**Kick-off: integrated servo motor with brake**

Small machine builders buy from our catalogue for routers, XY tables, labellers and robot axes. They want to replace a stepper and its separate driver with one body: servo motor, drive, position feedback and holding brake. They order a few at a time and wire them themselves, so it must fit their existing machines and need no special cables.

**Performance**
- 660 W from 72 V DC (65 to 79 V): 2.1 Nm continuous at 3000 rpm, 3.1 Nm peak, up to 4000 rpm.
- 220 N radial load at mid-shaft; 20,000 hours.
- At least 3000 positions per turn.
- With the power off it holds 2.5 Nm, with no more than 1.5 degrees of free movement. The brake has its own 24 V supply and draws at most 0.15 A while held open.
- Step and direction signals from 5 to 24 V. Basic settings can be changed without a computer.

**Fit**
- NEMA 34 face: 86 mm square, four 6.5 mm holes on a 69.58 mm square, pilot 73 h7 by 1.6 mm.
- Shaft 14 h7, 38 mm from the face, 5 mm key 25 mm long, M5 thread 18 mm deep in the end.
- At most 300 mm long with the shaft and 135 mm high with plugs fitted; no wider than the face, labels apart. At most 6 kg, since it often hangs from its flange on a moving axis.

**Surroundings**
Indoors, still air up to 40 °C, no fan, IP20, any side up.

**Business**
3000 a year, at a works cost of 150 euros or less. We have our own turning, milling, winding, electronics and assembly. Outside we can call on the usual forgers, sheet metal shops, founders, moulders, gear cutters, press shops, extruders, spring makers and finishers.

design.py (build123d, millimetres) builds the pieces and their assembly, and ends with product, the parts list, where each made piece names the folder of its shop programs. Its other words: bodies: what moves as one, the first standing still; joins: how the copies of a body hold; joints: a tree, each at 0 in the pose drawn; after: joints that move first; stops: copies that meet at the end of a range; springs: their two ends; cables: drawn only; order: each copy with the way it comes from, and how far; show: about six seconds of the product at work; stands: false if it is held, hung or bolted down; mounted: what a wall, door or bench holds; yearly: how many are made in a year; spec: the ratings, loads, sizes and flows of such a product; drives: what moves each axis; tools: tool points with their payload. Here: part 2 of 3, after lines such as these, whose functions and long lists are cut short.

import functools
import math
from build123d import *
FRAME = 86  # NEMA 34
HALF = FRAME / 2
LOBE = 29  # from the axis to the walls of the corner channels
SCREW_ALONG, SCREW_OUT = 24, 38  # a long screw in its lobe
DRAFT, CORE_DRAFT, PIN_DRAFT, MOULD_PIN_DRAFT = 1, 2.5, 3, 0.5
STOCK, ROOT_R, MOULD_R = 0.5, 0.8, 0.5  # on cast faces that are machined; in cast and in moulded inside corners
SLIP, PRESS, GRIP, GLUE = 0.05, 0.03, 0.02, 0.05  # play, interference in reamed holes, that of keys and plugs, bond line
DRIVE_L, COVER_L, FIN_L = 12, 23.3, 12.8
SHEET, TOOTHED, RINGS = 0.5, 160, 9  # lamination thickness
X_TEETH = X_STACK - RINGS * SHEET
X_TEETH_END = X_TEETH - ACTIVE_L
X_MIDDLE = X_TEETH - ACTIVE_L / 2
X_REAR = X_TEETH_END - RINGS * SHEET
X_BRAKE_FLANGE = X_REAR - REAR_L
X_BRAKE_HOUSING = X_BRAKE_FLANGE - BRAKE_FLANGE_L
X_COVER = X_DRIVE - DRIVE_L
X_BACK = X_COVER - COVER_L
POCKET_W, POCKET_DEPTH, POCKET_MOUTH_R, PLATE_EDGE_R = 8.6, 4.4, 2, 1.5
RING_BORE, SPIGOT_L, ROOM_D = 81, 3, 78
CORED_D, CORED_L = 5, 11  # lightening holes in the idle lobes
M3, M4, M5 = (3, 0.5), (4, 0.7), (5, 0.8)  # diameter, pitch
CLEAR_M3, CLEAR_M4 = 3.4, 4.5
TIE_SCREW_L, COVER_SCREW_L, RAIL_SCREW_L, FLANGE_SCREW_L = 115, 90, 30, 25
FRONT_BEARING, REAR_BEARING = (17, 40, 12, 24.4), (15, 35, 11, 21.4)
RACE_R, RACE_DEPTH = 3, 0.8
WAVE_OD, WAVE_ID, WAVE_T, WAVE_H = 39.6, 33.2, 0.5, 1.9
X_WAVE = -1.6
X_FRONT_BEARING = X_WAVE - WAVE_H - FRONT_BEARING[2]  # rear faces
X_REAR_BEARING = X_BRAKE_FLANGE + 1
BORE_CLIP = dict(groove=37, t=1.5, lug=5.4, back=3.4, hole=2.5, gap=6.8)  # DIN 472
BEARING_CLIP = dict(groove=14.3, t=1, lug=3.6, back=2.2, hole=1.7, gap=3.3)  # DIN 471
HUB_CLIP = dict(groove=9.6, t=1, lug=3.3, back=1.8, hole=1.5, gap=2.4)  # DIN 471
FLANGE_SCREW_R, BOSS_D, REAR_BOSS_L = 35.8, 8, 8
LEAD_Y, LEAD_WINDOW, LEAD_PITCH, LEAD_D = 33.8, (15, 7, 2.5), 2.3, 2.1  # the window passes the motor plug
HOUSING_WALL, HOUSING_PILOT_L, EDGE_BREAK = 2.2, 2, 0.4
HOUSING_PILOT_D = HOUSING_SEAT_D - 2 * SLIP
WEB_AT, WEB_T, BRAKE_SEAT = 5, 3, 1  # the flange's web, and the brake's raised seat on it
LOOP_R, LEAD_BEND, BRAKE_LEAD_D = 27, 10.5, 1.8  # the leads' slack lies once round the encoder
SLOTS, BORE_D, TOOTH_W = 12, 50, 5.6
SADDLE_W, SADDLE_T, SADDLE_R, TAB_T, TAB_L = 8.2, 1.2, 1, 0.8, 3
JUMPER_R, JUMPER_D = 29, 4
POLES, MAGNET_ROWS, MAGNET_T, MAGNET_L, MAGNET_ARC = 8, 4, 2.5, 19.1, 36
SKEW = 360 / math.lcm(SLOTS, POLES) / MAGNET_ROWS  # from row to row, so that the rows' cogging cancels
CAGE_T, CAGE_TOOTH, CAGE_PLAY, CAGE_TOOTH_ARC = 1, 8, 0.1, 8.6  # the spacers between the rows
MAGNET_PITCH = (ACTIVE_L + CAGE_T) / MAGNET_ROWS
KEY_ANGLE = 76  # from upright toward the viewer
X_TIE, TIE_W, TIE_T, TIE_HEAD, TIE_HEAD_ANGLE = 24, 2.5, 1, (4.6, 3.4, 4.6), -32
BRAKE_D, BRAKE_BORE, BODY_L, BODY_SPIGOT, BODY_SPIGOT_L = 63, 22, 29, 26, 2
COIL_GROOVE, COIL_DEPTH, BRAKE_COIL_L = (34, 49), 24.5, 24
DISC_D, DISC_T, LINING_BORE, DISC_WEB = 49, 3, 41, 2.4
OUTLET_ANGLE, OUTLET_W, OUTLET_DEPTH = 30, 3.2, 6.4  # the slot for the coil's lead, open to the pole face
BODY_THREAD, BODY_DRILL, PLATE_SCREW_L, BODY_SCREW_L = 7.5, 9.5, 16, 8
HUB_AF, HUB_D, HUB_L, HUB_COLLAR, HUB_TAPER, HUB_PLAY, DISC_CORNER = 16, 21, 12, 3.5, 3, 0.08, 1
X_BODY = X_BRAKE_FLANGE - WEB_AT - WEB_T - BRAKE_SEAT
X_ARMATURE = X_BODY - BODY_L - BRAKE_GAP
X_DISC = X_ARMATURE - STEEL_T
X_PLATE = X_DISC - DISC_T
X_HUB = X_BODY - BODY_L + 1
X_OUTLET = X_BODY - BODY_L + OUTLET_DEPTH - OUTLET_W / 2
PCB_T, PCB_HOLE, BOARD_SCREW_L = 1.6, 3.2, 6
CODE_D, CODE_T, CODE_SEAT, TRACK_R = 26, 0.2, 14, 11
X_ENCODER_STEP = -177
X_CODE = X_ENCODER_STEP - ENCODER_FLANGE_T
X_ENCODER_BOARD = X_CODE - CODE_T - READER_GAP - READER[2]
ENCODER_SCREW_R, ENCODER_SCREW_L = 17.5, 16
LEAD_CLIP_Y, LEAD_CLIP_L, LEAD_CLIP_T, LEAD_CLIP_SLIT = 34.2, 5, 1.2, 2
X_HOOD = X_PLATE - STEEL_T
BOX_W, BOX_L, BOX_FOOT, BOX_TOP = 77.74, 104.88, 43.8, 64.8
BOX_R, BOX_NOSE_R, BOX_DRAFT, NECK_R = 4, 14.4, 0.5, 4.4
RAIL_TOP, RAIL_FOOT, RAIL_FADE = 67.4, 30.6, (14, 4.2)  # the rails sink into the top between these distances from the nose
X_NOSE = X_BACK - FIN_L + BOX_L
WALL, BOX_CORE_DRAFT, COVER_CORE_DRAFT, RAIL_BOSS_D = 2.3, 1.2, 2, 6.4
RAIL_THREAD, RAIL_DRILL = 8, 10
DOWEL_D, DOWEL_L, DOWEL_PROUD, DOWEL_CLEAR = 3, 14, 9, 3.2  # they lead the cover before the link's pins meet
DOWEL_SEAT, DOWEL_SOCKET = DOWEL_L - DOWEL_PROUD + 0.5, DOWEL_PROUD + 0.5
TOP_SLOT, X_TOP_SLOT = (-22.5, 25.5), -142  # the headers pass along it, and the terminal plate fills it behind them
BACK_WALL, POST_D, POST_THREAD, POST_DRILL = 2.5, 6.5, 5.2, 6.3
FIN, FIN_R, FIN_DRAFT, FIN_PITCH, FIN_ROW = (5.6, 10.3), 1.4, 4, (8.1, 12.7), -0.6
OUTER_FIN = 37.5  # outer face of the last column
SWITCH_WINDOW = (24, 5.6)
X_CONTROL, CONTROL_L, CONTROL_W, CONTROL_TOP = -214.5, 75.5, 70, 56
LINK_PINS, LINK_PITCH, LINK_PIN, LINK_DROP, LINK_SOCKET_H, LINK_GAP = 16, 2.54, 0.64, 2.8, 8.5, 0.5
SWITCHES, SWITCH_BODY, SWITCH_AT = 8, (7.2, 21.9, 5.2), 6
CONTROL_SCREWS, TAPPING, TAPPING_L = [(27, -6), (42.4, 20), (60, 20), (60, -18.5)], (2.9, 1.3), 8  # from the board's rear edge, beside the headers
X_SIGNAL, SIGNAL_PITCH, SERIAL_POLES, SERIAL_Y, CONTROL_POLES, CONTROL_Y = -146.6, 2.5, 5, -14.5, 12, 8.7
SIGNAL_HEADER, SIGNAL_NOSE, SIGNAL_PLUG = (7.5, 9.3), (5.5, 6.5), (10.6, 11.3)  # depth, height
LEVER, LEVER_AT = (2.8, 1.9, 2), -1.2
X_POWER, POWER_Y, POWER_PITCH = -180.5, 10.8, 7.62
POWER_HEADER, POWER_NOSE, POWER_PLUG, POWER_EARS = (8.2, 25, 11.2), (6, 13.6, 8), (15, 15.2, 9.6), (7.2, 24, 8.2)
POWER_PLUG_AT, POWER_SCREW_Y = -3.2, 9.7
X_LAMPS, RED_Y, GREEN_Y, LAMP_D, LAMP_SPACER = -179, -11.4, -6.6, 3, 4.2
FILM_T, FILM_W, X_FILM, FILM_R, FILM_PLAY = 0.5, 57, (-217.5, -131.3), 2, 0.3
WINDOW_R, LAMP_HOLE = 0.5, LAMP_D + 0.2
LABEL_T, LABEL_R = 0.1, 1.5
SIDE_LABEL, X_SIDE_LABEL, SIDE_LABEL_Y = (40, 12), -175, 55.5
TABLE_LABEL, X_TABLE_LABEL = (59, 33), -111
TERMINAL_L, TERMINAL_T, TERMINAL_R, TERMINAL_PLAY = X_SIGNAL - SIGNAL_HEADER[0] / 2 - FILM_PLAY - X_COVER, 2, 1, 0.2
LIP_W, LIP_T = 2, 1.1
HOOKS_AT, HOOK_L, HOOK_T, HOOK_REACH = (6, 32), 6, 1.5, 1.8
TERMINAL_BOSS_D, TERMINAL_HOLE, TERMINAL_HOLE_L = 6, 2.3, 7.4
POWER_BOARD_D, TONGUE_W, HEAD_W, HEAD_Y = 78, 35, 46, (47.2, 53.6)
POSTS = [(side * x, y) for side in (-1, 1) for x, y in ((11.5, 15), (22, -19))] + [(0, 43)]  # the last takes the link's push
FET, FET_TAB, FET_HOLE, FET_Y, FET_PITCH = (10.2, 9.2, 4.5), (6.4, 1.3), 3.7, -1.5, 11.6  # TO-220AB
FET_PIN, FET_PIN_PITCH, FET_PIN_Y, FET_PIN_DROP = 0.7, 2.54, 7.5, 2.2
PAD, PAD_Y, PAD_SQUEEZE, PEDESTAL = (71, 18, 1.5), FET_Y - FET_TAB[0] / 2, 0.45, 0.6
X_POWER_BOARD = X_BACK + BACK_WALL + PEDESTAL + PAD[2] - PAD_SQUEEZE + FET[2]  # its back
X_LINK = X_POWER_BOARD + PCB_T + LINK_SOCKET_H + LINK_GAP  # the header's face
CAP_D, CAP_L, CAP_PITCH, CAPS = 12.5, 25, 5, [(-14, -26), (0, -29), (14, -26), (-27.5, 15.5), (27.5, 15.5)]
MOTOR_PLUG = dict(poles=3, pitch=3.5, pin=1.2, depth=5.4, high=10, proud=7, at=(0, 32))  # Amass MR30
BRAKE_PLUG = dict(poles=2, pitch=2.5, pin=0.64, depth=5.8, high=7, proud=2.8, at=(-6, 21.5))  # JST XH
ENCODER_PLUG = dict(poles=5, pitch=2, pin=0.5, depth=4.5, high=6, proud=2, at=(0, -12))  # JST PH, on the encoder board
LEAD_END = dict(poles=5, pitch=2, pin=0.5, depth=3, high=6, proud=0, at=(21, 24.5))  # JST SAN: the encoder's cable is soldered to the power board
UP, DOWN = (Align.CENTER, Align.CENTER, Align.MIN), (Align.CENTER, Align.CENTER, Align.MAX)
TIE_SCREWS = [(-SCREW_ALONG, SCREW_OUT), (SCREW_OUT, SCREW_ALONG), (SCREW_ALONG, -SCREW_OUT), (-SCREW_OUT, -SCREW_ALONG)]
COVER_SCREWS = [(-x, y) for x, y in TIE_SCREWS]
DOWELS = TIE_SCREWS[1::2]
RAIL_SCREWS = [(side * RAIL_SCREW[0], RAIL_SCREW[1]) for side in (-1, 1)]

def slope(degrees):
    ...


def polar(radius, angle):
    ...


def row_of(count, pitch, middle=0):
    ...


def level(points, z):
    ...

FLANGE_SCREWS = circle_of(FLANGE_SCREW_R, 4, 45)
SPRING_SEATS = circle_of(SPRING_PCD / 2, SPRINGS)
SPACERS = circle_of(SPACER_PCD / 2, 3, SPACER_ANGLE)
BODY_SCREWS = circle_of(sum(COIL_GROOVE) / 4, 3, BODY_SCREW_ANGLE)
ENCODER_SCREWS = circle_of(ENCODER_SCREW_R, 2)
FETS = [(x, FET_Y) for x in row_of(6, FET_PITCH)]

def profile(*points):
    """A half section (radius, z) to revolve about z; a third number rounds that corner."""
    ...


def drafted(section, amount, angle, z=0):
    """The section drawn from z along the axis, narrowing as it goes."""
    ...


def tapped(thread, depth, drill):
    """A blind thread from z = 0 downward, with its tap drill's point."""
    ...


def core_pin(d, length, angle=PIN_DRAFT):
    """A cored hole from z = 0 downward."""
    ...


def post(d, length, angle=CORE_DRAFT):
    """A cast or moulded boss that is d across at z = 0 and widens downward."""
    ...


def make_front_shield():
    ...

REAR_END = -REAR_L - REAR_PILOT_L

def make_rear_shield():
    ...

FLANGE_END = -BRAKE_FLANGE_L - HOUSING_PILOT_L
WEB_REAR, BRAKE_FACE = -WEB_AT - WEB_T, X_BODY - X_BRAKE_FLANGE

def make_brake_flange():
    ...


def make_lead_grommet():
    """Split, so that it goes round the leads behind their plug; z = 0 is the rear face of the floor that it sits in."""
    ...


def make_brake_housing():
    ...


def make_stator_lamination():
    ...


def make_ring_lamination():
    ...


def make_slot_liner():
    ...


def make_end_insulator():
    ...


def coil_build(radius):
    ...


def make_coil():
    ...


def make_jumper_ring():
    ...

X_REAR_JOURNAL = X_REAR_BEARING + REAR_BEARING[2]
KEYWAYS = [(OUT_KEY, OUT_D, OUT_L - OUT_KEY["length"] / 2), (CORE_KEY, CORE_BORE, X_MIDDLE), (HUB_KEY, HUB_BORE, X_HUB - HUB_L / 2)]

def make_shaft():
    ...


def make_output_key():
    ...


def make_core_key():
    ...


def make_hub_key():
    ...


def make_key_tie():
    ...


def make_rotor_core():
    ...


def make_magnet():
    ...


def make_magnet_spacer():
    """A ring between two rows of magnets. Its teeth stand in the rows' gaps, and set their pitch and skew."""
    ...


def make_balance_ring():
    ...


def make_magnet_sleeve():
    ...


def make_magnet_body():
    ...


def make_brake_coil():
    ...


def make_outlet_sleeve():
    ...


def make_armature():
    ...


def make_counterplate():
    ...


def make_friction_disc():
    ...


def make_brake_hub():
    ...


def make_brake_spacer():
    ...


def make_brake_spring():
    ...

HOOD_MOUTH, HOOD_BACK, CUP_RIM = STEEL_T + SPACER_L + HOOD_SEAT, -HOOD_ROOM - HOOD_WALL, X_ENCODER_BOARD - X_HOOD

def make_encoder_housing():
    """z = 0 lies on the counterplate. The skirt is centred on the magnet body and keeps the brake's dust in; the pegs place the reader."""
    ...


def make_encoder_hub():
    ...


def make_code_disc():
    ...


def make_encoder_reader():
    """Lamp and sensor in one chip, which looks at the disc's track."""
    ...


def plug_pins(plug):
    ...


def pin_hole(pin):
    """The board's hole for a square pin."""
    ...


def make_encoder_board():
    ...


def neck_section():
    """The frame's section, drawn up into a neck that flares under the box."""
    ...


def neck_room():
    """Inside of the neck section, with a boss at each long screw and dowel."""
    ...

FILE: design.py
def box_room():
    """Inside of the box, with the rails' screw bosses in its upper corners."""
    with BuildSketch() as room:
        with Locations((0, BOX_FOOT + WALL)):
            Rectangle(BOX_W - 2 * WALL, BOX_TOP - BOX_FOOT - 2 * WALL, align=(Align.CENTER, Align.MIN))
        fillet(room.vertices().group_by(Axis.Y)[0], BOX_R - WALL + 0.5)
        with Locations(*RAIL_SCREWS):
            Circle(RAIL_BOSS_D / 2, mode=Mode.SUBTRACT)
    return room.sketch


def top_recess(start, end, draft):
    """What the die's top slide leaves free between the rails: a level seat for the film."""
    with BuildPart() as recess:
        for z in (start, end):
            sink = abs(z - start) * slope(draft)
            foot, crest, top = RAIL_FOOT - sink, BOX_W / 2 - BOX_R - sink - 0.4, RAIL_TOP - sink + 0.1
            with BuildSketch(Plane.XY.offset(z)):
                with BuildLine():
                    Line((0, BOX_TOP), (foot, BOX_TOP))
                    RadiusArc((foot, BOX_TOP), (crest, top), BOX_R + 1)
                    Polyline((crest, top), (crest + 3, top + HALF), (0, top + HALF))
                    mirror(about=Plane.YZ)
                make_face()
        loft(ruled=True)
    return recess.part


SLOT_W, SLOT_Y = TOP_SLOT[1] - TOP_SLOT[0], sum(TOP_SLOT) / 2


def top_slot():
    """With the rebate for the terminal plate's lips."""
    with BuildPart() as slot:
        for depth, width, end, radius in ((WALL + 1.5, SLOT_W, X_TOP_SLOT - X_COVER, 1.5), (LIP_T, SLOT_W + 2 * (LIP_W + TERMINAL_PLAY), TERMINAL_L + TERMINAL_PLAY, TERMINAL_R)):
            with BuildSketch(Plane.XZ.offset(depth - BOX_TOP)):
                with Locations((SLOT_Y, end)):
                    RectangleRounded(width, end + 5, radius, align=(Align.CENTER, Align.MAX))
            extrude(amount=-depth - 0.5, taper=-PIN_DRAFT)
    return slot.part


NOSE = X_NOSE - X_COVER


@functools.cache
def drive_housing_core():
    """The hollow of box and neck, the way through to the brake, and the cored screw holes."""
    with BuildPart() as core:
        add(drafted(box_room(), NOSE - WALL, BOX_CORE_DRAFT))
        with BuildSketch(Plane.XZ):
            with Locations((0, NOSE - WALL - 0.2)):
                RectangleRounded(BOX_W - 2 * WALL + 0.2, 2 * NOSE, BOX_NOSE_R - WALL + 2, align=(Align.CENTER, Align.MAX))
        extrude(amount=-FRAME, mode=Mode.INTERSECT)
        add(drafted(neck_room(), DRIVE_L - WALL, CORE_DRAFT))
        with Locations((0, 0, DRIVE_L - WALL)):
            add(core_pin(ROOM_D - 1, WALL + HOUSING_PILOT_L), rotation=(180, 0, 0))
        with Locations(*COVER_SCREWS):
            add(core_pin(CLEAR_M4 - 0.4, DRIVE_L - WALL), rotation=(180, 0, 0))
    return core.part


@functools.cache
def drive_housing_casting():
    """z = 0 is the joint with the cover, where the die parts."""
    lean = slope(BOX_DRAFT)
    fade, low = NOSE - RAIL_FADE[0], BOX_TOP - 0.2
    with BuildPart() as box:
        with BuildSketch(Plane.YZ):  # seen from the side
            with BuildLine():
                rail = Line((RAIL_TOP, 0), (RAIL_TOP - fade * lean, fade))
                nose = Line((low, NOSE - RAIL_FADE[1]), (low - RAIL_FADE[1] * lean, NOSE))
                Spline(rail @ 1, nose @ 0, tangents=(rail % 1, nose % 0))
                Polyline(nose @ 1, (BOX_FOOT + NOSE * lean, NOSE), (BOX_FOOT, 0), rail @ 0)
            make_face()
        extrude(amount=HALF, both=True)
        with BuildSketch(Plane.XZ) as plan:  # seen from above
            Polygon((-BOX_W / 2, 0), (BOX_W / 2, 0), (BOX_W / 2 - NOSE * lean, NOSE), (NOSE * lean - BOX_W / 2, NOSE), align=None)
            fillet(plan.vertices().group_by(Axis.Y)[-1], BOX_NOSE_R)
        extrude(amount=-FRAME, mode=Mode.INTERSECT)
        rims = [e for e in box.edges() if e.center().Z > 1 and e.bounding_box().size.Y < BOX_R and not (e.length > BOX_W / 2 + 5 and abs(e.center().X) < 1 and e.center().Z < NOSE - 0.1)]
        fillet(rims, BOX_R)
    with BuildPart() as casting:
        add(box.part)
        add(drafted(neck_section(), DRIVE_L, BOX_DRAFT))
        add(top_recess(0, NOSE, BOX_DRAFT), mode=Mode.SUBTRACT)
        with Locations((0, 0, DRIVE_L)):
            Cone(HOUSING_PILOT_D / 2 - 0.1, HOUSING_PILOT_D / 2 - 0.3, HOUSING_PILOT_L, align=UP)
        add(drive_housing_core(), mode=Mode.SUBTRACT)
        add(top_slot(), mode=Mode.SUBTRACT)
    return casting.part


def dowel_hole(d, depth):
    with BuildPart() as hole:
        revolve(profile((0, 0), (d / 2, 0), (d / 2, -depth), (0, -depth - 0.5)), Axis.Z)
    return hole.part


def make_drive_housing():
    with BuildPart() as housing:
        add(drive_housing_casting())
        with Locations(*COVER_SCREWS):
            Cylinder(CLEAR_M4 / 2, DRIVE_L, align=UP, mode=Mode.SUBTRACT)
        with Locations(*RAIL_SCREWS):
            add(tapped(M3, RAIL_THREAD, RAIL_DRILL), rotation=(180, 0, 0), mode=Mode.SUBTRACT)
        with Locations(*DOWELS):
            add(dowel_hole(DOWEL_D - PRESS, DOWEL_SEAT), rotation=(180, 0, 0), mode=Mode.SUBTRACT)
    return housing.part


def fin_roots():
    """(x, from y, to y, width) of each fin. Rows count from the axis; screws and the switch window take the place of some."""
    shrink, roots = COVER_L * slope(DRAFT) + 0.1, []
    for row in range(-3, 6):
        y = FIN_ROW + row * FIN_PITCH[1]
        for column in range(-4, 5):
            x, low, high = column * FIN_PITCH[0], y - FIN[1] / 2, y + FIN[1] / 2
            if abs(column) == 4:
                inner = abs(x) - FIN[0] / 2
                if abs(row) <= 2:
                    outer = SCREW_OUT - BOSS_D / 2 if any(math.dist((x, y), screw) < BOSS_D for screw in COVER_SCREWS) else OUTER_FIN
                    roots.append((math.copysign((inner + outer) / 2, x), max(low, shrink - LOBE), min(high, LOBE - shrink), outer - inner))
                elif row == 4:  # flush with the box's side
                    outer = BOX_W / 2 - shrink
                    roots.append((math.copysign((inner + outer) / 2, x), low + 1.7, high - 1.5, outer - inner))
            elif not (row == 5 and abs(column) < 2 or any(math.dist((x, y), screw) < BOSS_D / 2 for screw in COVER_SCREWS)):
                roots.append((x, max(low, shrink - HALF + 1.2 * (abs(column) == 3)), min(high, BOX_TOP - 0.1), FIN[0]))
    return roots


COVER_FLOOR = BACK_WALL - COVER_L
POST_TOP = X_POWER_BOARD - X_COVER
WINDOW_Y = CONTROL_TOP + 0.3 + SWITCH_WINDOW[1] / 2


@functools.cache
def cover_core():
    """The hollow of box and neck, the switches' window, and the cored screw holes."""
    with BuildPart() as core:
        add(drafted(box_room(), COVER_FLOOR, COVER_CORE_DRAFT))
        add(drafted(neck_room(), COVER_FLOOR, COVER_CORE_DRAFT))
        with BuildSketch(Plane.XY.offset(COVER_FLOOR)):
            with Locations((0, WINDOW_Y)):
                RectangleRounded(*SWITCH_WINDOW, 1)
        extrude(amount=-BACK_WALL, taper=PIN_DRAFT)
        with Locations(*COVER_SCREWS):
            add(core_pin(CLEAR_M4 - 0.4, CORED_L))
    return core.part


@functools.cache
def cover_casting():
    """z = 0 is the joint with the drive housing, where the die parts."""
    with BuildSketch() as box:
        with Locations((0, BOX_FOOT)):
            RectangleRounded(BOX_W, RAIL_TOP - BOX_FOOT, BOX_R, align=(Align.CENTER, Align.MIN))
    with BuildSketch() as fins:
        for x, low, high, width in fin_roots():
            with Locations((x, (low + high) / 2)):
                RectangleRounded(width, high - low, FIN_R)
    with BuildPart() as casting:
        add(drafted(box.sketch, -COVER_L, DRAFT))
        add(drafted(neck_section(), -COVER_L, DRAFT))
        add(top_recess(0, -COVER_L, DRAFT), mode=Mode.SUBTRACT)
        add([drafted(root, -FIN_L, FIN_DRAFT, -COVER_L) for root in fins.faces()])
        back = casting.faces().filter_by(Plane.XY).filter_by_position(Axis.Z, -COVER_L - 0.01, 0.01 - COVER_L).sort_by(SortBy.AREA)[-1]
        fillet([edge for root in back.inner_wires() if all(back.outer_wire().distance_to(edge) > ROOT_R for edge in root.edges()) for edge in root.edges()], ROOT_R - 0.2)
        add(cover_core(), mode=Mode.SUBTRACT)
        with Locations(*level(POSTS, POST_TOP + STOCK)):
            add(post(POST_D, POST_TOP + 2 * STOCK - COVER_FLOOR))
        with BuildSketch(Plane.XY.offset(COVER_FLOOR)):
            with Locations((0, PAD_Y)):
                RectangleRounded(PAD[0] + 1, PAD[1] + 1, 2)
        extrude(amount=PEDESTAL + STOCK, taper=10)  # the transistors' heat enters here
    return casting.part


def make_finned_cover():
    with BuildPart() as cover:
        add(cover_casting())
        with Locations((0, PAD_Y, COVER_FLOOR + PEDESTAL)):
            Box(PAD[0] + 2, PAD[1] + 2, STOCK, align=UP, mode=Mode.SUBTRACT)
        with Locations(*level(POSTS, POST_TOP)):
            Cylinder(POST_D / 2 + 0.2, STOCK, align=UP, mode=Mode.SUBTRACT)
            add(tapped(M3, POST_THREAD, POST_DRILL), mode=Mode.SUBTRACT)
        with Locations(*COVER_SCREWS):
            Cylinder(CLEAR_M4 / 2, COVER_L, align=DOWN, mode=Mode.SUBTRACT)
        with Locations(*RAIL_SCREWS):
            Cylinder(CLEAR_M3 / 2, COVER_L, align=DOWN, mode=Mode.SUBTRACT)
        with Locations(*DOWELS):
            add(dowel_hole(DOWEL_CLEAR, DOWEL_SOCKET), mode=Mode.SUBTRACT)
    return cover.part


def make_thermal_pad():
    with BuildPart() as pad:
        with BuildSketch():
            RectangleRounded(PAD[0], PAD[1], 1)
        extrude(amount=PAD[2])
    return pad.part


# ---------------------------------------------------------------- terminal plate, film and labels

def header_width(poles):
    return poles * SIGNAL_PITCH + 1.4


def film_windows():
    """(x, y, length, width) round the signal headers and the power header."""
    low, high = SERIAL_Y - header_width(SERIAL_POLES) / 2, CONTROL_Y + header_width(CONTROL_POLES) / 2
    return [(X_SIGNAL, (low + high) / 2, SIGNAL_HEADER[0] + 2 * FILM_PLAY, high - low + 2 * FILM_PLAY), (X_POWER, POWER_Y, POWER_HEADER[0] + 2 * FILM_PLAY, POWER_HEADER[1] + 2 * FILM_PLAY)]


def hook_top(x):
    """The housing's wall thickens toward the nose, so the hooks draw up to it as the plate comes home."""
    return -WALL - (x + HOOK_L / 2) * slope(BOX_CORE_DRAFT) - GRIP


def hook_windows():
    """The lip is left out over each hook, so that the mould reaches it."""
    width = LIP_W + 1
    with BuildPart() as windows:
        for x in HOOKS_AT:
            with BuildSketch(Plane.XY.offset(hook_top(x))):
                with Locations((x, SLOT_Y)), GridLocations(0, SLOT_W - 2 * TERMINAL_PLAY + width, 1, 2):
                    Rectangle(HOOK_L + 1, width)
            extrude(amount=-hook_top(x), taper=-PIN_DRAFT)
    return windows.part


def make_terminal_plate():
    """z = 0 is level with the box's top, x = 0 the joint with the cover."""
    drop, bosses = CONTROL_TOP - BOX_TOP, [(x + X_CONTROL - X_COVER, y) for x, y in CONTROL_SCREWS]
    with BuildPart() as plate:
        for width, thickness in ((SLOT_W + 2 * LIP_W, LIP_T), (SLOT_W - 2 * TERMINAL_PLAY, TERMINAL_T)):
            with BuildSketch():
                with Locations((0, SLOT_Y)):
                    RectangleRounded(TERMINAL_L, width, TERMINAL_R, align=(Align.MIN, Align.CENTER))
            extrude(amount=-thickness)
        for x in HOOKS_AT:
            with BuildSketch(Plane.XY.offset(-LIP_T)):
                with Locations((x, SLOT_Y)), GridLocations(0, SLOT_W + HOOK_REACH - HOOK_T, 1, 2):
                    Rectangle(HOOK_L, HOOK_REACH + HOOK_T)
            extrude(amount=hook_top(x) - HOOK_T + LIP_T, taper=DRAFT)
        add(hook_windows(), mode=Mode.SUBTRACT)
        with Locations(*level(bosses, drop)):
            add(post(TERMINAL_BOSS_D, -drop - LIP_T, DRAFT), rotation=(180, 0, 0))
        fillet(plate.edges(Select.NEW), MOULD_R)
        with Locations(*level(bosses, drop)):
            add(core_pin(TERMINAL_HOLE + 0.1, TERMINAL_HOLE_L, MOULD_PIN_DRAFT), rotation=(180, 0, 0), mode=Mode.SUBTRACT)
        with BuildSketch():
            x, y, length, width = film_windows()[1]
            with Locations((x - X_COVER, y)):
                RectangleRounded(length, width, WINDOW_R)
            with Locations((X_LAMPS - X_COVER, RED_Y), (X_LAMPS - X_COVER, GREEN_Y)):
                Circle(LAMP_HOLE / 2 + TERMINAL_PLAY)
        extrude(amount=-TERMINAL_T, mode=Mode.SUBTRACT)
    return plate.part


X_FILM_MIDDLE = sum(X_FILM) / 2


def make_top_film():
    with BuildPart() as film:
        with BuildSketch():
            RectangleRounded(X_FILM[1] - X_FILM[0], FILM_W, FILM_R)
            for x, y, length, width in film_windows():
                with Locations((x - X_FILM_MIDDLE, y)):
                    RectangleRounded(length, width, WINDOW_R, mode=Mode.SUBTRACT)
            with Locations((X_LAMPS - X_FILM_MIDDLE, RED_Y), (X_LAMPS - X_FILM_MIDDLE, GREEN_Y)):
                Circle(LAMP_HOLE / 2, mode=Mode.SUBTRACT)
        extrude(amount=FILM_T)
    return film.part


def label(size):
    with BuildPart() as sticker:
        with BuildSketch():
            RectangleRounded(*size, LABEL_R)
        extrude(amount=LABEL_T)
    return sticker.part


def make_side_label():
    return label(SIDE_LABEL)


def make_table_label():
    return label(TABLE_LABEL)


# ---------------------------------------------------------------- control board and its parts; x runs forward from the board's rear edge

LINK_TAILS = [X_LINK + LINK_PITCH + 1.5 + row * LINK_PITCH - X_CONTROL for row in range(2)]
LINK_ROWS = [CONTROL_TOP - PCB_T - LINK_DROP - row * LINK_PITCH for row in range(2)]
SIGNAL_PIN, POWER_PIN, LAMP_PIN, LAMP_PITCH = 0.8, 1, 0.5, 2.54
SERIAL_PINS = [(X_SIGNAL - X_CONTROL, y) for y in row_of(SERIAL_POLES, SIGNAL_PITCH, SERIAL_Y)][::-1]  # all three plugs count their poles from +y
CONTROL_PINS = [(X_SIGNAL - X_CONTROL, y) for y in row_of(CONTROL_POLES, SIGNAL_PITCH, CONTROL_Y)][::-1]
POWER_PINS = [(X_POWER - X_CONTROL, y) for y in row_of(2, POWER_PITCH, POWER_Y)][::-1]
LINK_HEADER_PINS = [(x, y) for y in row_of(LINK_PINS, LINK_PITCH) for x in LINK_TAILS]
LINK_SOCKET_PINS = [(x, y) for x in row_of(LINK_PINS, LINK_PITCH) for y in LINK_ROWS]
RED_PINS, GREEN_PINS = ([(x, y) for x in row_of(2, LAMP_PITCH, X_LAMPS - X_CONTROL)] for y in (RED_Y, GREEN_Y))
TAIL, PIN_SETBACK = PCB_T + 1.2, 1.5  # length of a solder pin; how far a contact ends inside its shroud


def control_board_outline():
    with BuildSketch() as outline:
        RectangleRounded(CONTROL_L, CONTROL_W, 2, align=(Align.MIN, Align.CENTER))
    return outline.sketch


def make_control_board():
    with BuildPart() as board:
        extrude(control_board_outline(), amount=PCB_T)
        with Locations(*CONTROL_SCREWS):
            Hole(PCB_HOLE / 2)
        for pins, pin in ((SERIAL_PINS + CONTROL_PINS, SIGNAL_PIN), (POWER_PINS, POWER_PIN), (LINK_HEADER_PINS, LINK_PIN), (RED_PINS + GREEN_PINS, LAMP_PIN)):
            with Locations(*pins):
                Hole(pin_hole(pin) / 2)
    return board.part


def signal_header(poles):
    depth, high = SIGNAL_HEADER
    with BuildPart() as header:
        Box(depth, header_width(poles), high, align=UP)
        with Locations((0, 0, high)):
            Box(SIGNAL_NOSE[0], poles * SIGNAL_PITCH, SIGNAL_NOSE[1], align=DOWN, mode=Mode.SUBTRACT)
        with Locations((0, 0, -TAIL)), GridLocations(0, SIGNAL_PITCH, 1, poles):
            Box(SIGNAL_PIN, SIGNAL_PIN, TAIL + high - PIN_SETBACK, align=UP)
    return header.part


def signal_plug(poles):
    """Spring terminals: wires enter from -x, a release lever stands on each pole."""
    depth, high = SIGNAL_PLUG
    with BuildPart() as plug:
        Box(depth, poles * SIGNAL_PITCH + 0.6, high, align=UP)
        Box(SIGNAL_NOSE[0] + GRIP, poles * SIGNAL_PITCH, SIGNAL_NOSE[1], align=DOWN)
        with BuildSketch(Plane.XZ):  # the back rises behind the levers
            Polygon((-depth / 2, high), (LEVER_AT + 2.6, high), (LEVER_AT - 1, high + 1.2), (-depth / 2, high + 1.2), align=None)
        extrude(amount=poles * SIGNAL_PITCH / 2 + 0.3, both=True)
        with GridLocations(0, SIGNAL_PITCH, 1, poles):
            Box(SIGNAL_PIN, SIGNAL_PIN, SIGNAL_NOSE[1], align=DOWN, mode=Mode.SUBTRACT)  # contact
            with Locations((LEVER_AT, 0, high - 2)):
                Box(LEVER[0], LEVER[1], LEVER[2] + 2, align=UP, mode=Mode.SUBTRACT)
            with Locations((depth / 2 + 0.3, 0, 3.4)):
                Cylinder(1, high - 4.2, align=UP, mode=Mode.SUBTRACT)  # flute
            with Locations((depth / 2, 0, 1.9)):
                Box(1.6, 1.1, 1.3, mode=Mode.SUBTRACT)  # the contact's catch
            with Locations((depth / 2 - 1.6, 0, high)):
                Cylinder(0.5, 2, mode=Mode.SUBTRACT)  # test hole
            with Locations((-depth / 2, 0, high - 4)):
                Cylinder(1, 8, rotation=(0, 90, 0), mode=Mode.SUBTRACT)  # wire entry
    return plug.part


def make_serial_header():
    return signal_header(SERIAL_POLES)


def make_control_header():
    return signal_header(CONTROL_POLES)


def make_serial_plug():
    return signal_plug(SERIAL_POLES)


def make_control_plug():
    return signal_plug(CONTROL_POLES)


def make_release_lever():
    with BuildPart() as lever:
        Box(LEVER[0], LEVER[1], LEVER[2] + 2, align=UP)
        chamfer(lever.edges().filter_by(Axis.Y).group_by(Axis.Z)[-1], 0.4)
    return lever.part


def make_power_header():
    with BuildPart() as header:
        Box(*POWER_HEADER, align=UP)
        with Locations((0, 0, POWER_HEADER[2])):
            Box(*POWER_NOSE, align=DOWN, mode=Mode.SUBTRACT)
        with Locations((0, 0, -TAIL)), GridLocations(0, POWER_PITCH, 1, 2):
            Box(POWER_PIN, POWER_PIN, TAIL + POWER_HEADER[2] - PIN_SETBACK, align=UP)
    return header.part


def make_power_plug():
    """Screw terminals between two ears with locking screws; wires enter from -x."""
    depth, width, high = POWER_PLUG
    front, back = POWER_PLUG_AT + depth / 2, POWER_PLUG_AT - depth / 2
    with BuildPart() as plug:
        with BuildSketch(Plane.XZ):
            Polygon((back, 0), (front, 0), (front, high), (back + 5, high), (back + 1, high - 0.8), (back + 1, high - 0.3), (back, high - 0.3), align=None)  # a ridge runs over the wire entries
        extrude(amount=width / 2, both=True)
        Box(*POWER_EARS, align=UP)
        Box(POWER_NOSE[0] + GRIP, *POWER_NOSE[1:], align=DOWN)
        with GridLocations(0, POWER_PITCH, 1, 2):
            Box(POWER_PIN, POWER_PIN, POWER_NOSE[2], align=DOWN, mode=Mode.SUBTRACT)  # contact
            with Locations((0.5, 0, high)):
                Box(3.4, 3.4, 3, align=DOWN, mode=Mode.SUBTRACT)  # over the clamp screw
            with Locations((front, 0, high - 1.8)):
                Box(1.6, 2.6, 0.9, mode=Mode.SUBTRACT)
            with Locations((back, 0, high / 2 - 0.5)):
                Box(12, 4.2, 4.2, mode=Mode.SUBTRACT)  # wire entry
        with Locations((0, 0, POWER_EARS[2])), GridLocations(0, 2 * POWER_SCREW_Y, 1, 2):
            Cylinder(1.9, 2.4, align=DOWN, mode=Mode.SUBTRACT)
    return plug.part


def make_locking_screw():
    with BuildPart() as head:
        Cylinder(1.85, 2, align=UP)
        with Locations((0, 0, 2)):
            Box(4, 0.6, 1.4, rotation=(0, 0, 20), mode=Mode.SUBTRACT)
    return head.part


def make_lamp():
    with BuildPart() as lamp:
        Cylinder(LAMP_D / 2 + 0.4, LAMP_SPACER + 1, align=UP)
        Cylinder(LAMP_D / 2, LAMP_SPACER + 3.7, align=UP)
        with Locations((0, 0, LAMP_SPACER + 3.7)):
            Sphere(LAMP_D / 2 - 0.01)
        with GridLocations(LAMP_PITCH, 0, 2, 1):
            Box(LAMP_PIN, LAMP_PIN, TAIL, align=DOWN)
    return lamp.part


def make_switch_bank():
    with BuildPart() as bank:
        Box(*SWITCH_BODY, align=UP)
        with GridLocations(0, LINK_PITCH, 1, SWITCHES):
            Box(SWITCH_BODY[0] + 2.4, 0.6, 0.25, align=UP)  # solder feet
            with Locations((-SWITCH_BODY[0] / 2, 0, SWITCH_BODY[2] - 1.4)):
                Box(5, 1.5, 1.2, align=(Align.MAX, Align.CENTER, Align.CENTER))  # piano keys
    return bank.part


def make_link_header():
    """Angled header under the control board, whose underside is z = 0."""
    face = X_LINK - X_CONTROL
    with BuildPart() as header:
        with Locations((face, 0, 0)):
            Box(LINK_PITCH, LINK_PINS * LINK_PITCH, LINK_DROP + 1.5 * LINK_PITCH, align=(Align.MIN, Align.CENTER, Align.MAX))
        with BuildPart(mode=Mode.PRIVATE) as pair:
            for row, tail in enumerate(LINK_TAILS):
                z = -LINK_DROP - row * LINK_PITCH
                with Locations((tail + LINK_PIN / 2, 0, z - LINK_PIN / 2)):
                    Box(tail - face + 6, LINK_PIN, LINK_PIN, align=(Align.MAX, Align.CENTER, Align.MIN))
                    Box(LINK_PIN, LINK_PIN, TAIL - z, align=(Align.MAX, Align.CENTER, Align.MIN))
        with GridLocations(0, LINK_PITCH, 1, LINK_PINS):
            add(pair.part)
    return header.part


# ---------------------------------------------------------------- power board and its parts

def power_board_outline():
    with BuildSketch() as outline:
        Circle(POWER_BOARD_D / 2)
        Rectangle(TONGUE_W, HEAD_Y[0], align=(Align.CENTER, Align.MIN))
        with Locations((0, HEAD_Y[0])):
            Rectangle(HEAD_W, HEAD_Y[1] - HEAD_Y[0], align=(Align.CENTER, Align.MIN))
        fillet([v for v in outline.vertices() if v.Y > LOBE], 1)
    return outline.sketch


CAP_PINS = [[(along, y) for along in row_of(2, CAP_PITCH, x)] for x, y in CAPS]
CAP_PIN = 0.6
FET_PINS = [[(along, FET_PIN_Y) for along in row_of(3, -FET_PIN_PITCH, x)] for x, _ in FETS]  # gate, drain, source


def make_power_board():
    with BuildPart() as board:
        extrude(power_board_outline(), amount=PCB_T)
        with Locations(*POSTS):
            Hole(PCB_HOLE / 2)
        for pins, pin in ((LINK_SOCKET_PINS, LINK_PIN), (sum(CAP_PINS, []), CAP_PIN), (sum(FET_PINS, []), FET_PIN),
                          *[(plug_pins(plug), plug["pin"]) for plug in (MOTOR_PLUG, BRAKE_PLUG, LEAD_END)]):
            with Locations(*pins):
                Hole(pin_hole(pin) / 2)
    return board.part

def make_link_socket():
    with BuildPart() as socket:
        Box(LINK_PINS * LINK_PITCH + 0.5, 2 * LINK_PITCH, LINK_SOCKET_H, align=UP)
        with GridLocations(LINK_PITCH, LINK_PITCH, LINK_PINS, 2):
            Box(LINK_PIN, LINK_PIN, TAIL, align=DOWN)
            with Locations((0, 0, LINK_SOCKET_H)):
                Box(LINK_PIN - GRIP, LINK_PIN, 6.5, align=DOWN, mode=Mode.SUBTRACT)  # contact
    return socket.part


def make_transistor():
    """Its plastic face lies on the board's back at z = 0, its tab on the pad; the leads are bent up through the board."""
    with BuildPart() as transistor:
        Box(*FET, align=DOWN)
        with BuildSketch(Plane.XY.offset(-FET[2])):
            with Locations((0, -(FET[1] + FET_TAB[0]) / 2)):
                Rectangle(FET[0], FET_TAB[0])
                Circle(FET_HOLE / 2, mode=Mode.SUBTRACT)
        extrude(amount=FET_TAB[1])
        with Locations((0, FET_PIN_Y - FET_Y + FET_PIN / 2, -FET_PIN_DROP)), GridLocations(FET_PIN_PITCH, 0, 3, 1):
            Box(FET_PIN, FET_PIN_Y - FET_Y, FET_PIN, align=(Align.CENTER, Align.MAX, Align.MIN))
            Box(FET_PIN, FET_PIN, FET_PIN_DROP + TAIL, align=(Align.CENTER, Align.MAX, Align.MIN))
    return transistor.part


def make_bus_capacitor():
    with BuildPart() as capacitor:
        Cylinder(CAP_D / 2, CAP_L, align=UP)
        fillet(capacitor.edges().group_by(Axis.Z)[-1], 0.8)
        with GridLocations(CAP_PITCH, 0, 2, 1):
            Cylinder(CAP_PIN / 2, TAIL, align=DOWN)
    return capacitor.part


def plug_size(plug):
    return (plug["poles"] - 1) * plug["pitch"] + plug["depth"] - 2, plug["depth"] - 1.6


def wire_socket(plug):
    width, depth = plug_size(plug)
    with BuildPart() as socket:
        Box(width + 1.6, plug["depth"], plug["high"], align=UP)
        with Locations((0, 0, 1.5)):
            Box(width, depth, plug["high"], align=UP, mode=Mode.SUBTRACT)
            with Locations((0, depth / 2)):
                Box(plug["pitch"], 1.6, plug["high"], align=UP, mode=Mode.SUBTRACT)  # keyway
        with Locations((0, 0, -TAIL)), GridLocations(plug["pitch"], 0, plug["poles"], 1):
            Box(plug["pin"], plug["pin"], TAIL + plug["high"] - PIN_SETBACK, align=UP)
    return socket.part


def wire_plug(plug):
    width, depth = plug_size(plug)
    with BuildPart() as housing:
        with Locations((0, 0, 1.5)):
            Box(width + GRIP, depth, plug["high"] - 1.5, align=UP)
            with Locations((0, depth / 2)):
                Box(plug["pitch"], 1.6, plug["high"] - 1.5, align=UP)  # key
        with GridLocations(plug["pitch"], 0, plug["poles"], 1):
            Box(plug["pin"], plug["pin"], plug["high"], align=UP, mode=Mode.SUBTRACT)  # contacts
        with Locations((0, 0, plug["high"])):
            Box(width + 1.6, plug["depth"], plug["proud"], align=UP)  # grip
    return housing.part


def make_motor_socket():
    return wire_socket(MOTOR_PLUG)


def make_motor_plug():
    return wire_plug(MOTOR_PLUG)


def make_brake_socket():
    return wire_socket(BRAKE_PLUG)


def make_brake_plug():
    return wire_plug(BRAKE_PLUG)


def make_encoder_socket():
    return wire_socket(ENCODER_PLUG)


def make_encoder_plug():
    return wire_plug(ENCODER_PLUG)


def make_encoder_lead_end():
    with BuildPart() as end:
        Box((LEAD_END["poles"] + 1) * LEAD_END["pitch"], LEAD_END["depth"], LEAD_END["high"], align=UP)
        with GridLocations(LEAD_END["pitch"], 0, LEAD_END["poles"], 1):
            Box(LEAD_END["pin"], LEAD_END["pin"], TAIL, align=DOWN)
    return end.part


# ---------------------------------------------------------------- standard parts

def shank(thread, length):
    r, tip = thread[0] / 2, 0.12 * thread[0]
    return [(r, 0), (r, tip - length), (r - tip, -length), (0, -length)]


def pan_screw(thread, length):
    """ISO 7045, or ISO 7049 with its point; the M4 through screws have the smaller head of JIS B 1111."""
    d, high = {2.9: (5.5, 2.4), 3: (5.6, 2.4), 4: (7, 2.8)}[thread[0]]
    r = thread[0] / 2
    stem = [(r, 0), (r, 1.6 * r - length), (0.2 * r, -length), (0, -length)] if thread is TAPPING else shank(thread, length)
    with BuildPart() as screw:
        with BuildSketch(Plane.XZ):
            with BuildLine():
                Polyline((d / 2, 0.45 * high), (d / 2, 0), *stem, (0, high), (0.3 * d, high))
                RadiusArc((0.3 * d, high), (d / 2, 0.45 * high), d / 3)
            make_face()
        revolve(axis=Axis.Z)
        for plane in (Plane.XZ, Plane.YZ):  # cross recess
            with BuildSketch(plane):
                Polygon((-0.08 * d, 0.25 * high), (0.08 * d, 0.25 * high), (0.28 * d, high), (-0.28 * d, high), align=None)
            extrude(amount=0.06 * d, both=True, mode=Mode.SUBTRACT)
    return screw.part


def cap_screw(thread, length):
    """ISO 4762."""
    d, key = {3: (5.5, 2.5), 4: (7, 3)}[thread[0]]
    high = thread[0]
    with BuildPart() as screw:
        revolve(profile((0, high), (d / 2 - 0.09 * high, high), (d / 2, 0.9 * high), (d / 2, 0), *shank(thread, length)), Axis.Z)
        with BuildSketch(Plane.XY.offset(high)):
            RegularPolygon(key / 2, 6, major_radius=False)
        extrude(amount=-0.55 * high, mode=Mode.SUBTRACT)
    return screw.part


def make_dowel():
    with BuildPart() as dowel:
        Cylinder(DOWEL_D / 2, DOWEL_L, align=UP)
        chamfer(dowel.edges().filter_by(GeomType.CIRCLE), 0.3)
    return dowel.part


def inner_ring(bearing):
    bore, _, width, ring = bearing
    with BuildPart() as part:
        Cylinder(ring / 2, width, align=UP)
        Hole(bore / 2)
        chamfer(part.edges().filter_by(GeomType.CIRCLE).group_by(SortBy.RADIUS)[0], 0.5)
        with Locations((0, 0, width / 2)):
            Torus(ring / 2 + RACE_R - RACE_DEPTH, RACE_R, mode=Mode.SUBTRACT)  # raceway
    return part.part


def outer_ring(bearing):
    """With the balls and both shields."""
    _, outside, width, ring = bearing
    with BuildPart() as part:
        Cylinder(outside / 2, width, align=UP)
        chamfer(part.edges().filter_by(GeomType.CIRCLE), 0.5)
        Hole(ring / 2 + 0.05)
        with Locations((0, 0, 0), (0, 0, width)):
            Cylinder(outside / 2 - 3.3, 0.6, mode=Mode.SUBTRACT)
        with Locations((0, 0, width / 2)):
            Torus(ring / 2 + RACE_R - RACE_DEPTH, RACE_R - 0.02)  # the balls' track
    return part.part


def make_wave_washer():
    wave = (WAVE_H - WAVE_T) / 2
    rims = [Edge.make_spline([(*polar(d / 2, a), wave + wave * math.cos(math.radians(3 * a))) for a in range(0, 360, 10)], periodic=True) for d in (WAVE_ID, WAVE_OD)]
    with BuildPart() as washer:
        extrude(Face.make_surface_from_curves(*rims), amount=WAVE_T, dir=(0, 0, 1))
    return washer.part


def make_bore_circlip():
    clip = BORE_CLIP
    outer = clip["groove"] / 2
    reach, across = outer - clip["lug"] + clip["hole"], clip["gap"] / 2 + clip["hole"]
    turn = math.asin(across / reach)
    with BuildPart() as ring:
        with BuildSketch() as flat:
            Circle(outer + clip["back"])
            with Locations((0, -0.2 * clip["back"])):
                Circle(outer - 0.8 * clip["back"], mode=Mode.SUBTRACT)
            with Locations(Location((0, 0), math.degrees(turn))), Locations((-clip["gap"] / 4, -outer)):
                Rectangle(2 * clip["hole"] + clip["gap"] / 2, 2 * clip["lug"])
            mirror(about=Plane.YZ)
            Circle(outer, mode=Mode.INTERSECT)
            Rectangle(clip["gap"], 2 * outer, align=(Align.CENTER, Align.MAX), mode=Mode.SUBTRACT)
            fillet(flat.vertices(), 0.2 * clip["back"])
            with Locations(*[(side * across, -reach * math.cos(turn)) for side in (-1, 1)]):
                Circle(clip["hole"] / 2, mode=Mode.SUBTRACT)
        extrude(amount=clip["t"])
    return ring.part


def shaft_circlip(clip):
    inner, wide = clip["groove"] / 2, 2 * clip["hole"]
    across = (clip["gap"] + wide) / 2
    down = math.sqrt((inner + clip["lug"] - clip["hole"]) ** 2 - across**2)
    with BuildPart() as ring:
        with BuildSketch():
            with Locations((0, 0.2 * clip["back"])):
                Circle(inner + 0.8 * clip["back"])
            with Locations((-across, -0.6 * inner), (across, -0.6 * inner)):
                Rectangle(wide, inner + clip["lug"], align=(Align.CENTER, Align.MAX))
            Circle(inner + clip["lug"], mode=Mode.INTERSECT)
            Circle(inner, mode=Mode.SUBTRACT)
            Rectangle(clip["gap"], inner + 2 * clip["lug"], align=(Align.CENTER, Align.MAX), mode=Mode.SUBTRACT)
            with Locations((-across, -down), (across, -down)):
                Circle(clip["hole"] / 2, mode=Mode.SUBTRACT)
        extrude(amount=clip["t"])
    return ring.part


# ---------------------------------------------------------------- assembly

AXIS = Plane((0, 0, HALF), x_dir=(0, 1, 0), z_dir=(1, 0, 0)).location
BACKWARD = Rot(0, 180, 0)


def at(x, across=(0, 0), turn=0):
    """The place at station x, off the axis by (side, up), turned about it."""
    return AXIS * Pos(*across, x) * Rot(0, 0, turn)


def on_rotor(x, turn=0):
    return at(x, turn=KEY_ANGLE + turn)


def on_top(x, y, above=0.0):
    """On the control board's upper face."""
    return Pos(x, y, HALF + CONTROL_TOP + above)


def on_power_board(point):
    return at(X_POWER_BOARD + PCB_T, point)


def key_seat(keyway):
    key, d, x = keyway
    return on_rotor(x) * Pos(0, d / 2 - key["shaft"])


def on_box_side(side):
    return Pos(X_COVER, side * BOX_W / 2, HALF + SIDE_LABEL_Y) * Rot(0, 0, -side * BOX_DRAFT) * Pos(X_SIDE_LABEL - X_COVER, 0) * Rot(-side * 90, 0, 0)


CONTROL_BOARD = on_top(X_CONTROL, 0, -PCB_T)
ENCODER_BOARD = at(X_ENCODER_BOARD) * BACKWARD
X_JUMPERS = X_TEETH_END - SADDLE_T - coil_build(JUMPER_R) - JUMPER_D / 2 / math.cos(math.pi / SLOTS)
LEVER_SEAT = SIGNAL_HEADER[1] + SIGNAL_PLUG[1] - 2

if __name__ == "__main__":
    toothed, ring, liner, insulator, coil = make_stator_lamination(), make_ring_lamination(), make_slot_liner(), make_end_insulator(), make_coil()
    magnet, magnet_spacer, balance_ring, spring, spacer, dowel = make_magnet(), make_magnet_spacer(), make_balance_ring(), make_brake_spring(), make_brake_spacer(), make_dowel()
    tie_screw, flange_screw, cover_screw, rail_screw = pan_screw(M4, TIE_SCREW_L), cap_screw(M4, FLANGE_SCREW_L), cap_screw(M4, COVER_SCREW_L), cap_screw(M3, RAIL_SCREW_L)
    body_screw, plate_screw, board_screw = cap_screw(M3, BODY_SCREW_L), cap_screw(M3, PLATE_SCREW_L), pan_screw(M3, BOARD_SCREW_L)
    encoder_screw, terminal_screw, grommet = pan_screw(M3, ENCODER_SCREW_L), pan_screw(TAPPING, TAPPING_L), make_lead_grommet()
    lever, locking_screw, lamp, side_label = make_release_lever(), make_locking_screw(), make_lamp(), make_side_label()
    transistor, capacitor = make_transistor(), make_bus_capacitor()
    assembly = Compound(children=[
        at(0) * make_front_shield(),  # Front shield-1
        *[at(x + k * SHEET) * ring for x in (X_REAR, X_TEETH) for k in range(RINGS)],  # Ring lamination
        *[at(X_TEETH_END + k * SHEET) * toothed for k in range(TOOTHED)],  # Stator lamination
        *[at(X_MIDDLE, turn=360 * (k + 0.5) / SLOTS) * liner for k in range(SLOTS)],  # Slot liner
        at(X_TEETH) * insulator,  # End insulator-1
        at(X_TEETH_END) * BACKWARD * insulator,  # End insulator-2
        *[at(X_MIDDLE, turn=360 * k / SLOTS) * coil for k in range(SLOTS)],  # Coil
        at(X_JUMPERS) * make_jumper_ring(),  # Winding jumpers-1
        at(X_REAR) * make_rear_shield(),  # Rear shield-1
        *[at(-POCKET_DEPTH, point, 20) * tie_screw for point in TIE_SCREWS],  # Tie screw
        at(X_WAVE - WAVE_H) * make_wave_washer(),  # Wave washer-1
        at(X_FRONT_BEARING) * outer_ring(FRONT_BEARING),  # Front bearing outer ring-1
        at(X_FRONT_BEARING) * inner_ring(FRONT_BEARING),  # Front bearing inner ring-1
        at(X_REAR_BEARING) * outer_ring(REAR_BEARING),  # Rear bearing outer ring-1
        at(X_REAR_BEARING) * inner_ring(REAR_BEARING),  # Rear bearing inner ring-1
        at(X_REAR_JOURNAL) * make_bore_circlip(),  # Bore circlip-1
        on_rotor(0) * make_shaft(),  # Shaft-1
        key_seat(KEYWAYS[0]) * make_output_key(),  # Output key-1
        key_seat(KEYWAYS[1]) * make_core_key(),  # Core key-1
        key_seat(KEYWAYS[2]) * make_hub_key(),  # Hub key-1
        on_rotor(X_TIE) * make_key_tie(),  # Key tie-1
        on_rotor(X_MIDDLE) * make_rotor_core(),  # Rotor core-1
        *[on_rotor(X_TEETH_END + GLUE + row * MAGNET_PITCH, 360 * pole / POLES - MAGNET_ARC / 2 + row * SKEW) * magnet for row in range(MAGNET_ROWS) for pole in range(POLES)],  # Magnet
        *[on_rotor(X_TEETH_END + (row + 1) * MAGNET_PITCH - CAGE_T, row * SKEW) * magnet_spacer for row in range(MAGNET_ROWS - 1)],  # Magnet spacer
        on_rotor(X_TEETH) * balance_ring,  # Balance ring-1
        on_rotor(X_TEETH_END) * BACKWARD * balance_ring,  # Balance ring-2
        on_rotor(X_MIDDLE) * make_magnet_sleeve(),  # Magnet sleeve-1
        on_rotor(X_REAR_BEARING - BEARING_CLIP["t"]) * shaft_circlip(BEARING_CLIP),  # Bearing circlip-1
        on_rotor(X_HUB) * make_brake_hub(),  # Brake hub-1
        on_rotor(X_HUB - HUB_L - HUB_CLIP["t"]) * shaft_circlip(HUB_CLIP),  # Hub circlip-1
        on_rotor(X_DISC - DISC_T / 2) * make_friction_disc(),  # Friction disc-1
        at(X_BRAKE_FLANGE) * make_brake_flange(),  # Brake flange-1
        *[at(x, (0, LEAD_Y)) * grommet for x in (X_REAR + REAR_END, X_BRAKE_FLANGE + WEB_REAR)],  # Lead grommet
        *[at(X_BRAKE_FLANGE + FLANGE_END, point) * BACKWARD * flange_screw for point in FLANGE_SCREWS],  # Flange screw
        at(X_BODY) * make_magnet_body(),  # Magnet body-1
        *[at(X_BRAKE_FLANGE - WEB_AT, point) * body_screw for point in BODY_SCREWS],  # Body screw
        at(X_BODY - BODY_L + COIL_DEPTH) * make_brake_coil(),  # Brake coil-1
        at(X_OUTLET, polar(COIL_GROOVE[1] / 2, OUTLET_ANGLE), OUTLET_ANGLE) * Rot(0, 90, 0) * make_outlet_sleeve(),  # Outlet sleeve-1
        *[at(X_ARMATURE, point) * spring for point in SPRING_SEATS],  # Brake spring
        *[at(X_BODY - BODY_L, point) * spacer for point in SPACERS],  # Brake spacer
        at(X_ARMATURE) * make_armature(),  # Armature-1
        at(X_PLATE) * make_counterplate(),  # Counterplate-1
        *[at(X_HOOD, point) * BACKWARD * plate_screw for point in SPACERS],  # Plate screw
        at(X_HOOD) * make_encoder_housing(),  # Encoder housing-1
        on_rotor(X_ENCODER_STEP) * make_encoder_hub(),  # Encoder hub-1
        on_rotor(X_CODE) * make_code_disc(),  # Code disc-1
        ENCODER_BOARD * make_encoder_board(),  # Encoder board-1
        at(X_ENCODER_BOARD, (0, TRACK_R)) * make_encoder_reader(),  # Encoder reader-1
        ENCODER_BOARD * Pos(*ENCODER_PLUG["at"], PCB_T) * make_encoder_socket(),  # Encoder socket-1
        ENCODER_BOARD * Pos(*ENCODER_PLUG["at"], PCB_T) * make_encoder_plug(),  # Encoder plug-1
        *[at(X_ENCODER_BOARD - PCB_T, point) * BACKWARD * encoder_screw for point in ENCODER_SCREWS],  # Encoder screw
        at(X_BRAKE_HOUSING) * make_brake_housing(),  # Brake housing-1
        at(X_COVER) * make_drive_housing(),  # Drive housing-1
        *[at(X_COVER - DOWEL_PROUD, point) * dowel for point in DOWELS],  # Dowel
        at(X_COVER) * make_finned_cover(),  # Finned cover-1
        *[at(X_BACK, point) * BACKWARD * cover_screw for point in COVER_SCREWS],  # Cover screw
        *[at(X_BACK, point) * BACKWARD * rail_screw for point in RAIL_SCREWS],  # Rail screw
        at(X_BACK + BACK_WALL + PEDESTAL, (0, PAD_Y)) * make_thermal_pad(),  # Thermal pad-1
        at(X_POWER_BOARD) * make_power_board(),  # Power board-1
        *[at(X_POWER_BOARD, point) * transistor for point in FETS],  # Transistor
        *[on_power_board(point) * capacitor for point in CAPS],  # Bus capacitor
        *[on_power_board(point) * board_screw for point in POSTS],  # Board screw
        on_power_board((0, sum(LINK_ROWS) / 2)) * make_link_socket(),  # Link socket-1
        on_power_board(MOTOR_PLUG["at"]) * make_motor_socket(),  # Motor socket-1
        on_power_board(MOTOR_PLUG["at"]) * make_motor_plug(),  # Motor plug-1
        on_power_board(BRAKE_PLUG["at"]) * make_brake_socket(),  # Brake socket-1
        on_power_board(BRAKE_PLUG["at"]) * make_brake_plug(),  # Brake plug-1
        on_power_board(LEAD_END["at"]) * make_encoder_lead_end(),  # Encoder lead end-1
        CONTROL_BOARD * make_control_board(),  # Control board-1
        CONTROL_BOARD * make_link_header(),  # Link header-1
        Pos(X_COVER, 0, HALF + BOX_TOP) * make_terminal_plate(),  # Terminal plate-1
        *[CONTROL_BOARD * Pos(*point) * BACKWARD * terminal_screw for point in CONTROL_SCREWS],  # Terminal screw
        on_top(X_CONTROL + SWITCH_AT, 0) * make_switch_bank(),  # Switch bank-1
        on_top(X_LAMPS, RED_Y) * lamp,  # Alarm lamp-1
        on_top(X_LAMPS, GREEN_Y) * lamp,  # Power lamp-1
        on_top(X_SIGNAL, SERIAL_Y) * make_serial_header(),  # Serial header-1
        on_top(X_SIGNAL, CONTROL_Y) * make_control_header(),  # Control header-1
        on_top(X_POWER, POWER_Y) * make_power_header(),  # Power header-1
        on_top(X_SIGNAL, SERIAL_Y, SIGNAL_HEADER[1]) * make_serial_plug(),  # Serial plug-1
        on_top(X_SIGNAL, CONTROL_Y, SIGNAL_HEADER[1]) * make_control_plug(),  # Control plug-1
        *[on_top(X_SIGNAL + LEVER_AT, y, LEVER_SEAT) * lever for _, y in SERIAL_PINS],  # Serial plug lever
        *[on_top(X_SIGNAL + LEVER_AT, y, LEVER_SEAT) * lever for _, y in CONTROL_PINS],  # Control plug lever
        on_top(X_POWER, POWER_Y, POWER_HEADER[2]) * make_power_plug(),  # Power plug-1
        *[on_top(X_POWER, y, POWER_HEADER[2] + POWER_EARS[2] - 2.4) * locking_screw for y in row_of(2, 2 * POWER_SCREW_Y, POWER_Y)],  # Power plug lock
        Pos(X_FILM_MIDDLE, 0, HALF + BOX_TOP) * make_top_film(),  # Top film-1
        on_box_side(-1) * side_label,  # Serial label-1
        on_box_side(1) * side_label,  # Conformity label-1
        Pos(X_TABLE_LABEL, -HALF, HALF) * Rot(90, 0, 0) * make_table_label(),  # Table label-1
    ])


def copies(name, count, first=1):
    return [f"{name}-{k}" for k in range(first, first + count)]


def each(names, other, join):
    return [[name, other, join] for name in names]


def put(names, way=None, travel=None, **more):
    return {"put": [names] if isinstance(names, str) else names, **({"from": way, "travel": travel} if way else {}), **more}


def outward(angle):
    """The radial way at that angle round the shaft."""
    return [0, *(round(v, 4) for v in polar(1, angle))]


def spot(x, across):
    return [round(v, 2) for v in (x, across[0], HALF + across[1])]


def lead(d, finish, *points):
    return {"d": d, "finish": finish, "through": [["frame", spot(x, across), way] for x, across, way in points]}


def plug_mouth(plug):
    return X_POWER_BOARD + PCB_T + plug["high"] + plug["proud"]


def round_encoder(x, radius, *angles):
    """A lead's points on its turn round the encoder's cup. The turn opens like a spring as the cover is drawn off, and lies down again as it closes."""
    return [(x, polar(radius, angle), outward(angle - 90)) for angle in angles]


def phase_lead(k, finish):
    across, pin = k * LEAD_PITCH, plug_pins(MOTOR_PLUG)[k + 1]
    bent = X_LOOP - LEAD_PITCH
    straight = [(X_BRAKE_FLANGE + WEB_T, LEAD_Y), (X_BODY, LEAD_Y), (X_HOOD + HOOD_MOUTH, LEAD_CLIP_Y), (bent + LEAD_BEND, LEAD_CLIP_Y)]
    return lead(LEAD_D, finish, (X_JUMPERS - JUMPER_D / 2, (across, math.sqrt(JUMPER_R**2 - across**2) + 1), [-0.8, 0, 0.6]), *[(x, (across, y), BACK) for x, y in straight],
                *round_encoder(bent + across, LEAD_CLIP_Y, 90 - math.degrees(LEAD_BEND / LEAD_CLIP_Y)), *round_encoder((bent + across + X_LOOP) / 2, LOOP_R - across, 10),
                *round_encoder(X_LOOP, LOOP_R - across, *range(-50, -231, -60)), (plug_mouth(MOTOR_PLUG), pin, BACK))


def brake_lead():
    bend = 3.5 * BRAKE_LEAD_D
    return lead(BRAKE_LEAD_D, "black rubber", *[(X_OUTLET, polar(d / 2, OUTLET_ANGLE), outward(OUTLET_ANGLE)) for d in (COIL_GROOVE[1], BRAKE_D)],
                (X_OUTLET - bend, polar(BRAKE_D / 2 + bend, OUTLET_ANGLE), BACK), *round_encoder(X_LOOP, LEAD_CLIP_Y + 1, OUTLET_ANGLE - 30), *round_encoder(X_LOOP, LOOP_R + 2 * LEAD_PITCH, *range(-45, -196, -50)),
                (X_LOOP - bend, polar(LOOP_R + 1, 127), [-0.5, 0.8, 0]), (plug_mouth(BRAKE_PLUG), BRAKE_PLUG["at"], BACK))


def encoder_lead():
    """One turn of slack behind the encoder board."""
    bend, radius = 6, 14
    turn = [(ENCODER_MOUTH - bend + rise, polar(radius, angle), outward(angle + 90)) for angle, rise in ((-60, 0), (10, 0), (90, 2), (180, 3), (270, 3.5), (350, 4))]
    return lead(1.2, "grey rubber", (ENCODER_MOUTH, ENCODER_PLUG["at"], BACK), *turn, (ENCODER_MOUTH - 2, (radius + 3, radius + 2), outward(70)), (plug_mouth(LEAD_END), LEAD_END["at"], BACK))


def magnet_row(row):
    """The spacer goes on first, and the magnets between its teeth."""
    return [*[put(name, FRONT, 125) for name in MAGNET_SPACERS[row:row + 1]], *[put(MAGNETS[row * POLES + pole], outward(KEY_ANGLE + 360 * pole / POLES + row * SKEW), 15) for pole in range(POLES)]]


def made(folder, material, finish):
    return {"folder": folder, "material": material, "finish": finish}


def bought(name, material, finish, grams, **more):
    return {"bought": name, "material": material, "finish": finish, "grams": grams, **more}


FRONT, BACK, ABOVE, BELOW = [1, 0, 0], [-1, 0, 0], [0, 0, 1], [0, 0, -1]
KEY_WAY = outward(KEY_ANGLE + 90)
STACK = copies("Ring lamination", RINGS) + copies("Stator lamination", TOOTHED) + copies("Ring lamination", RINGS, RINGS + 1)
MAGNETS, MAGNET_SPACERS, COILS, LINERS = copies("Magnet", POLES * MAGNET_ROWS), copies("Magnet spacer", MAGNET_ROWS - 1), copies("Coil", SLOTS), copies("Slot liner", SLOTS)
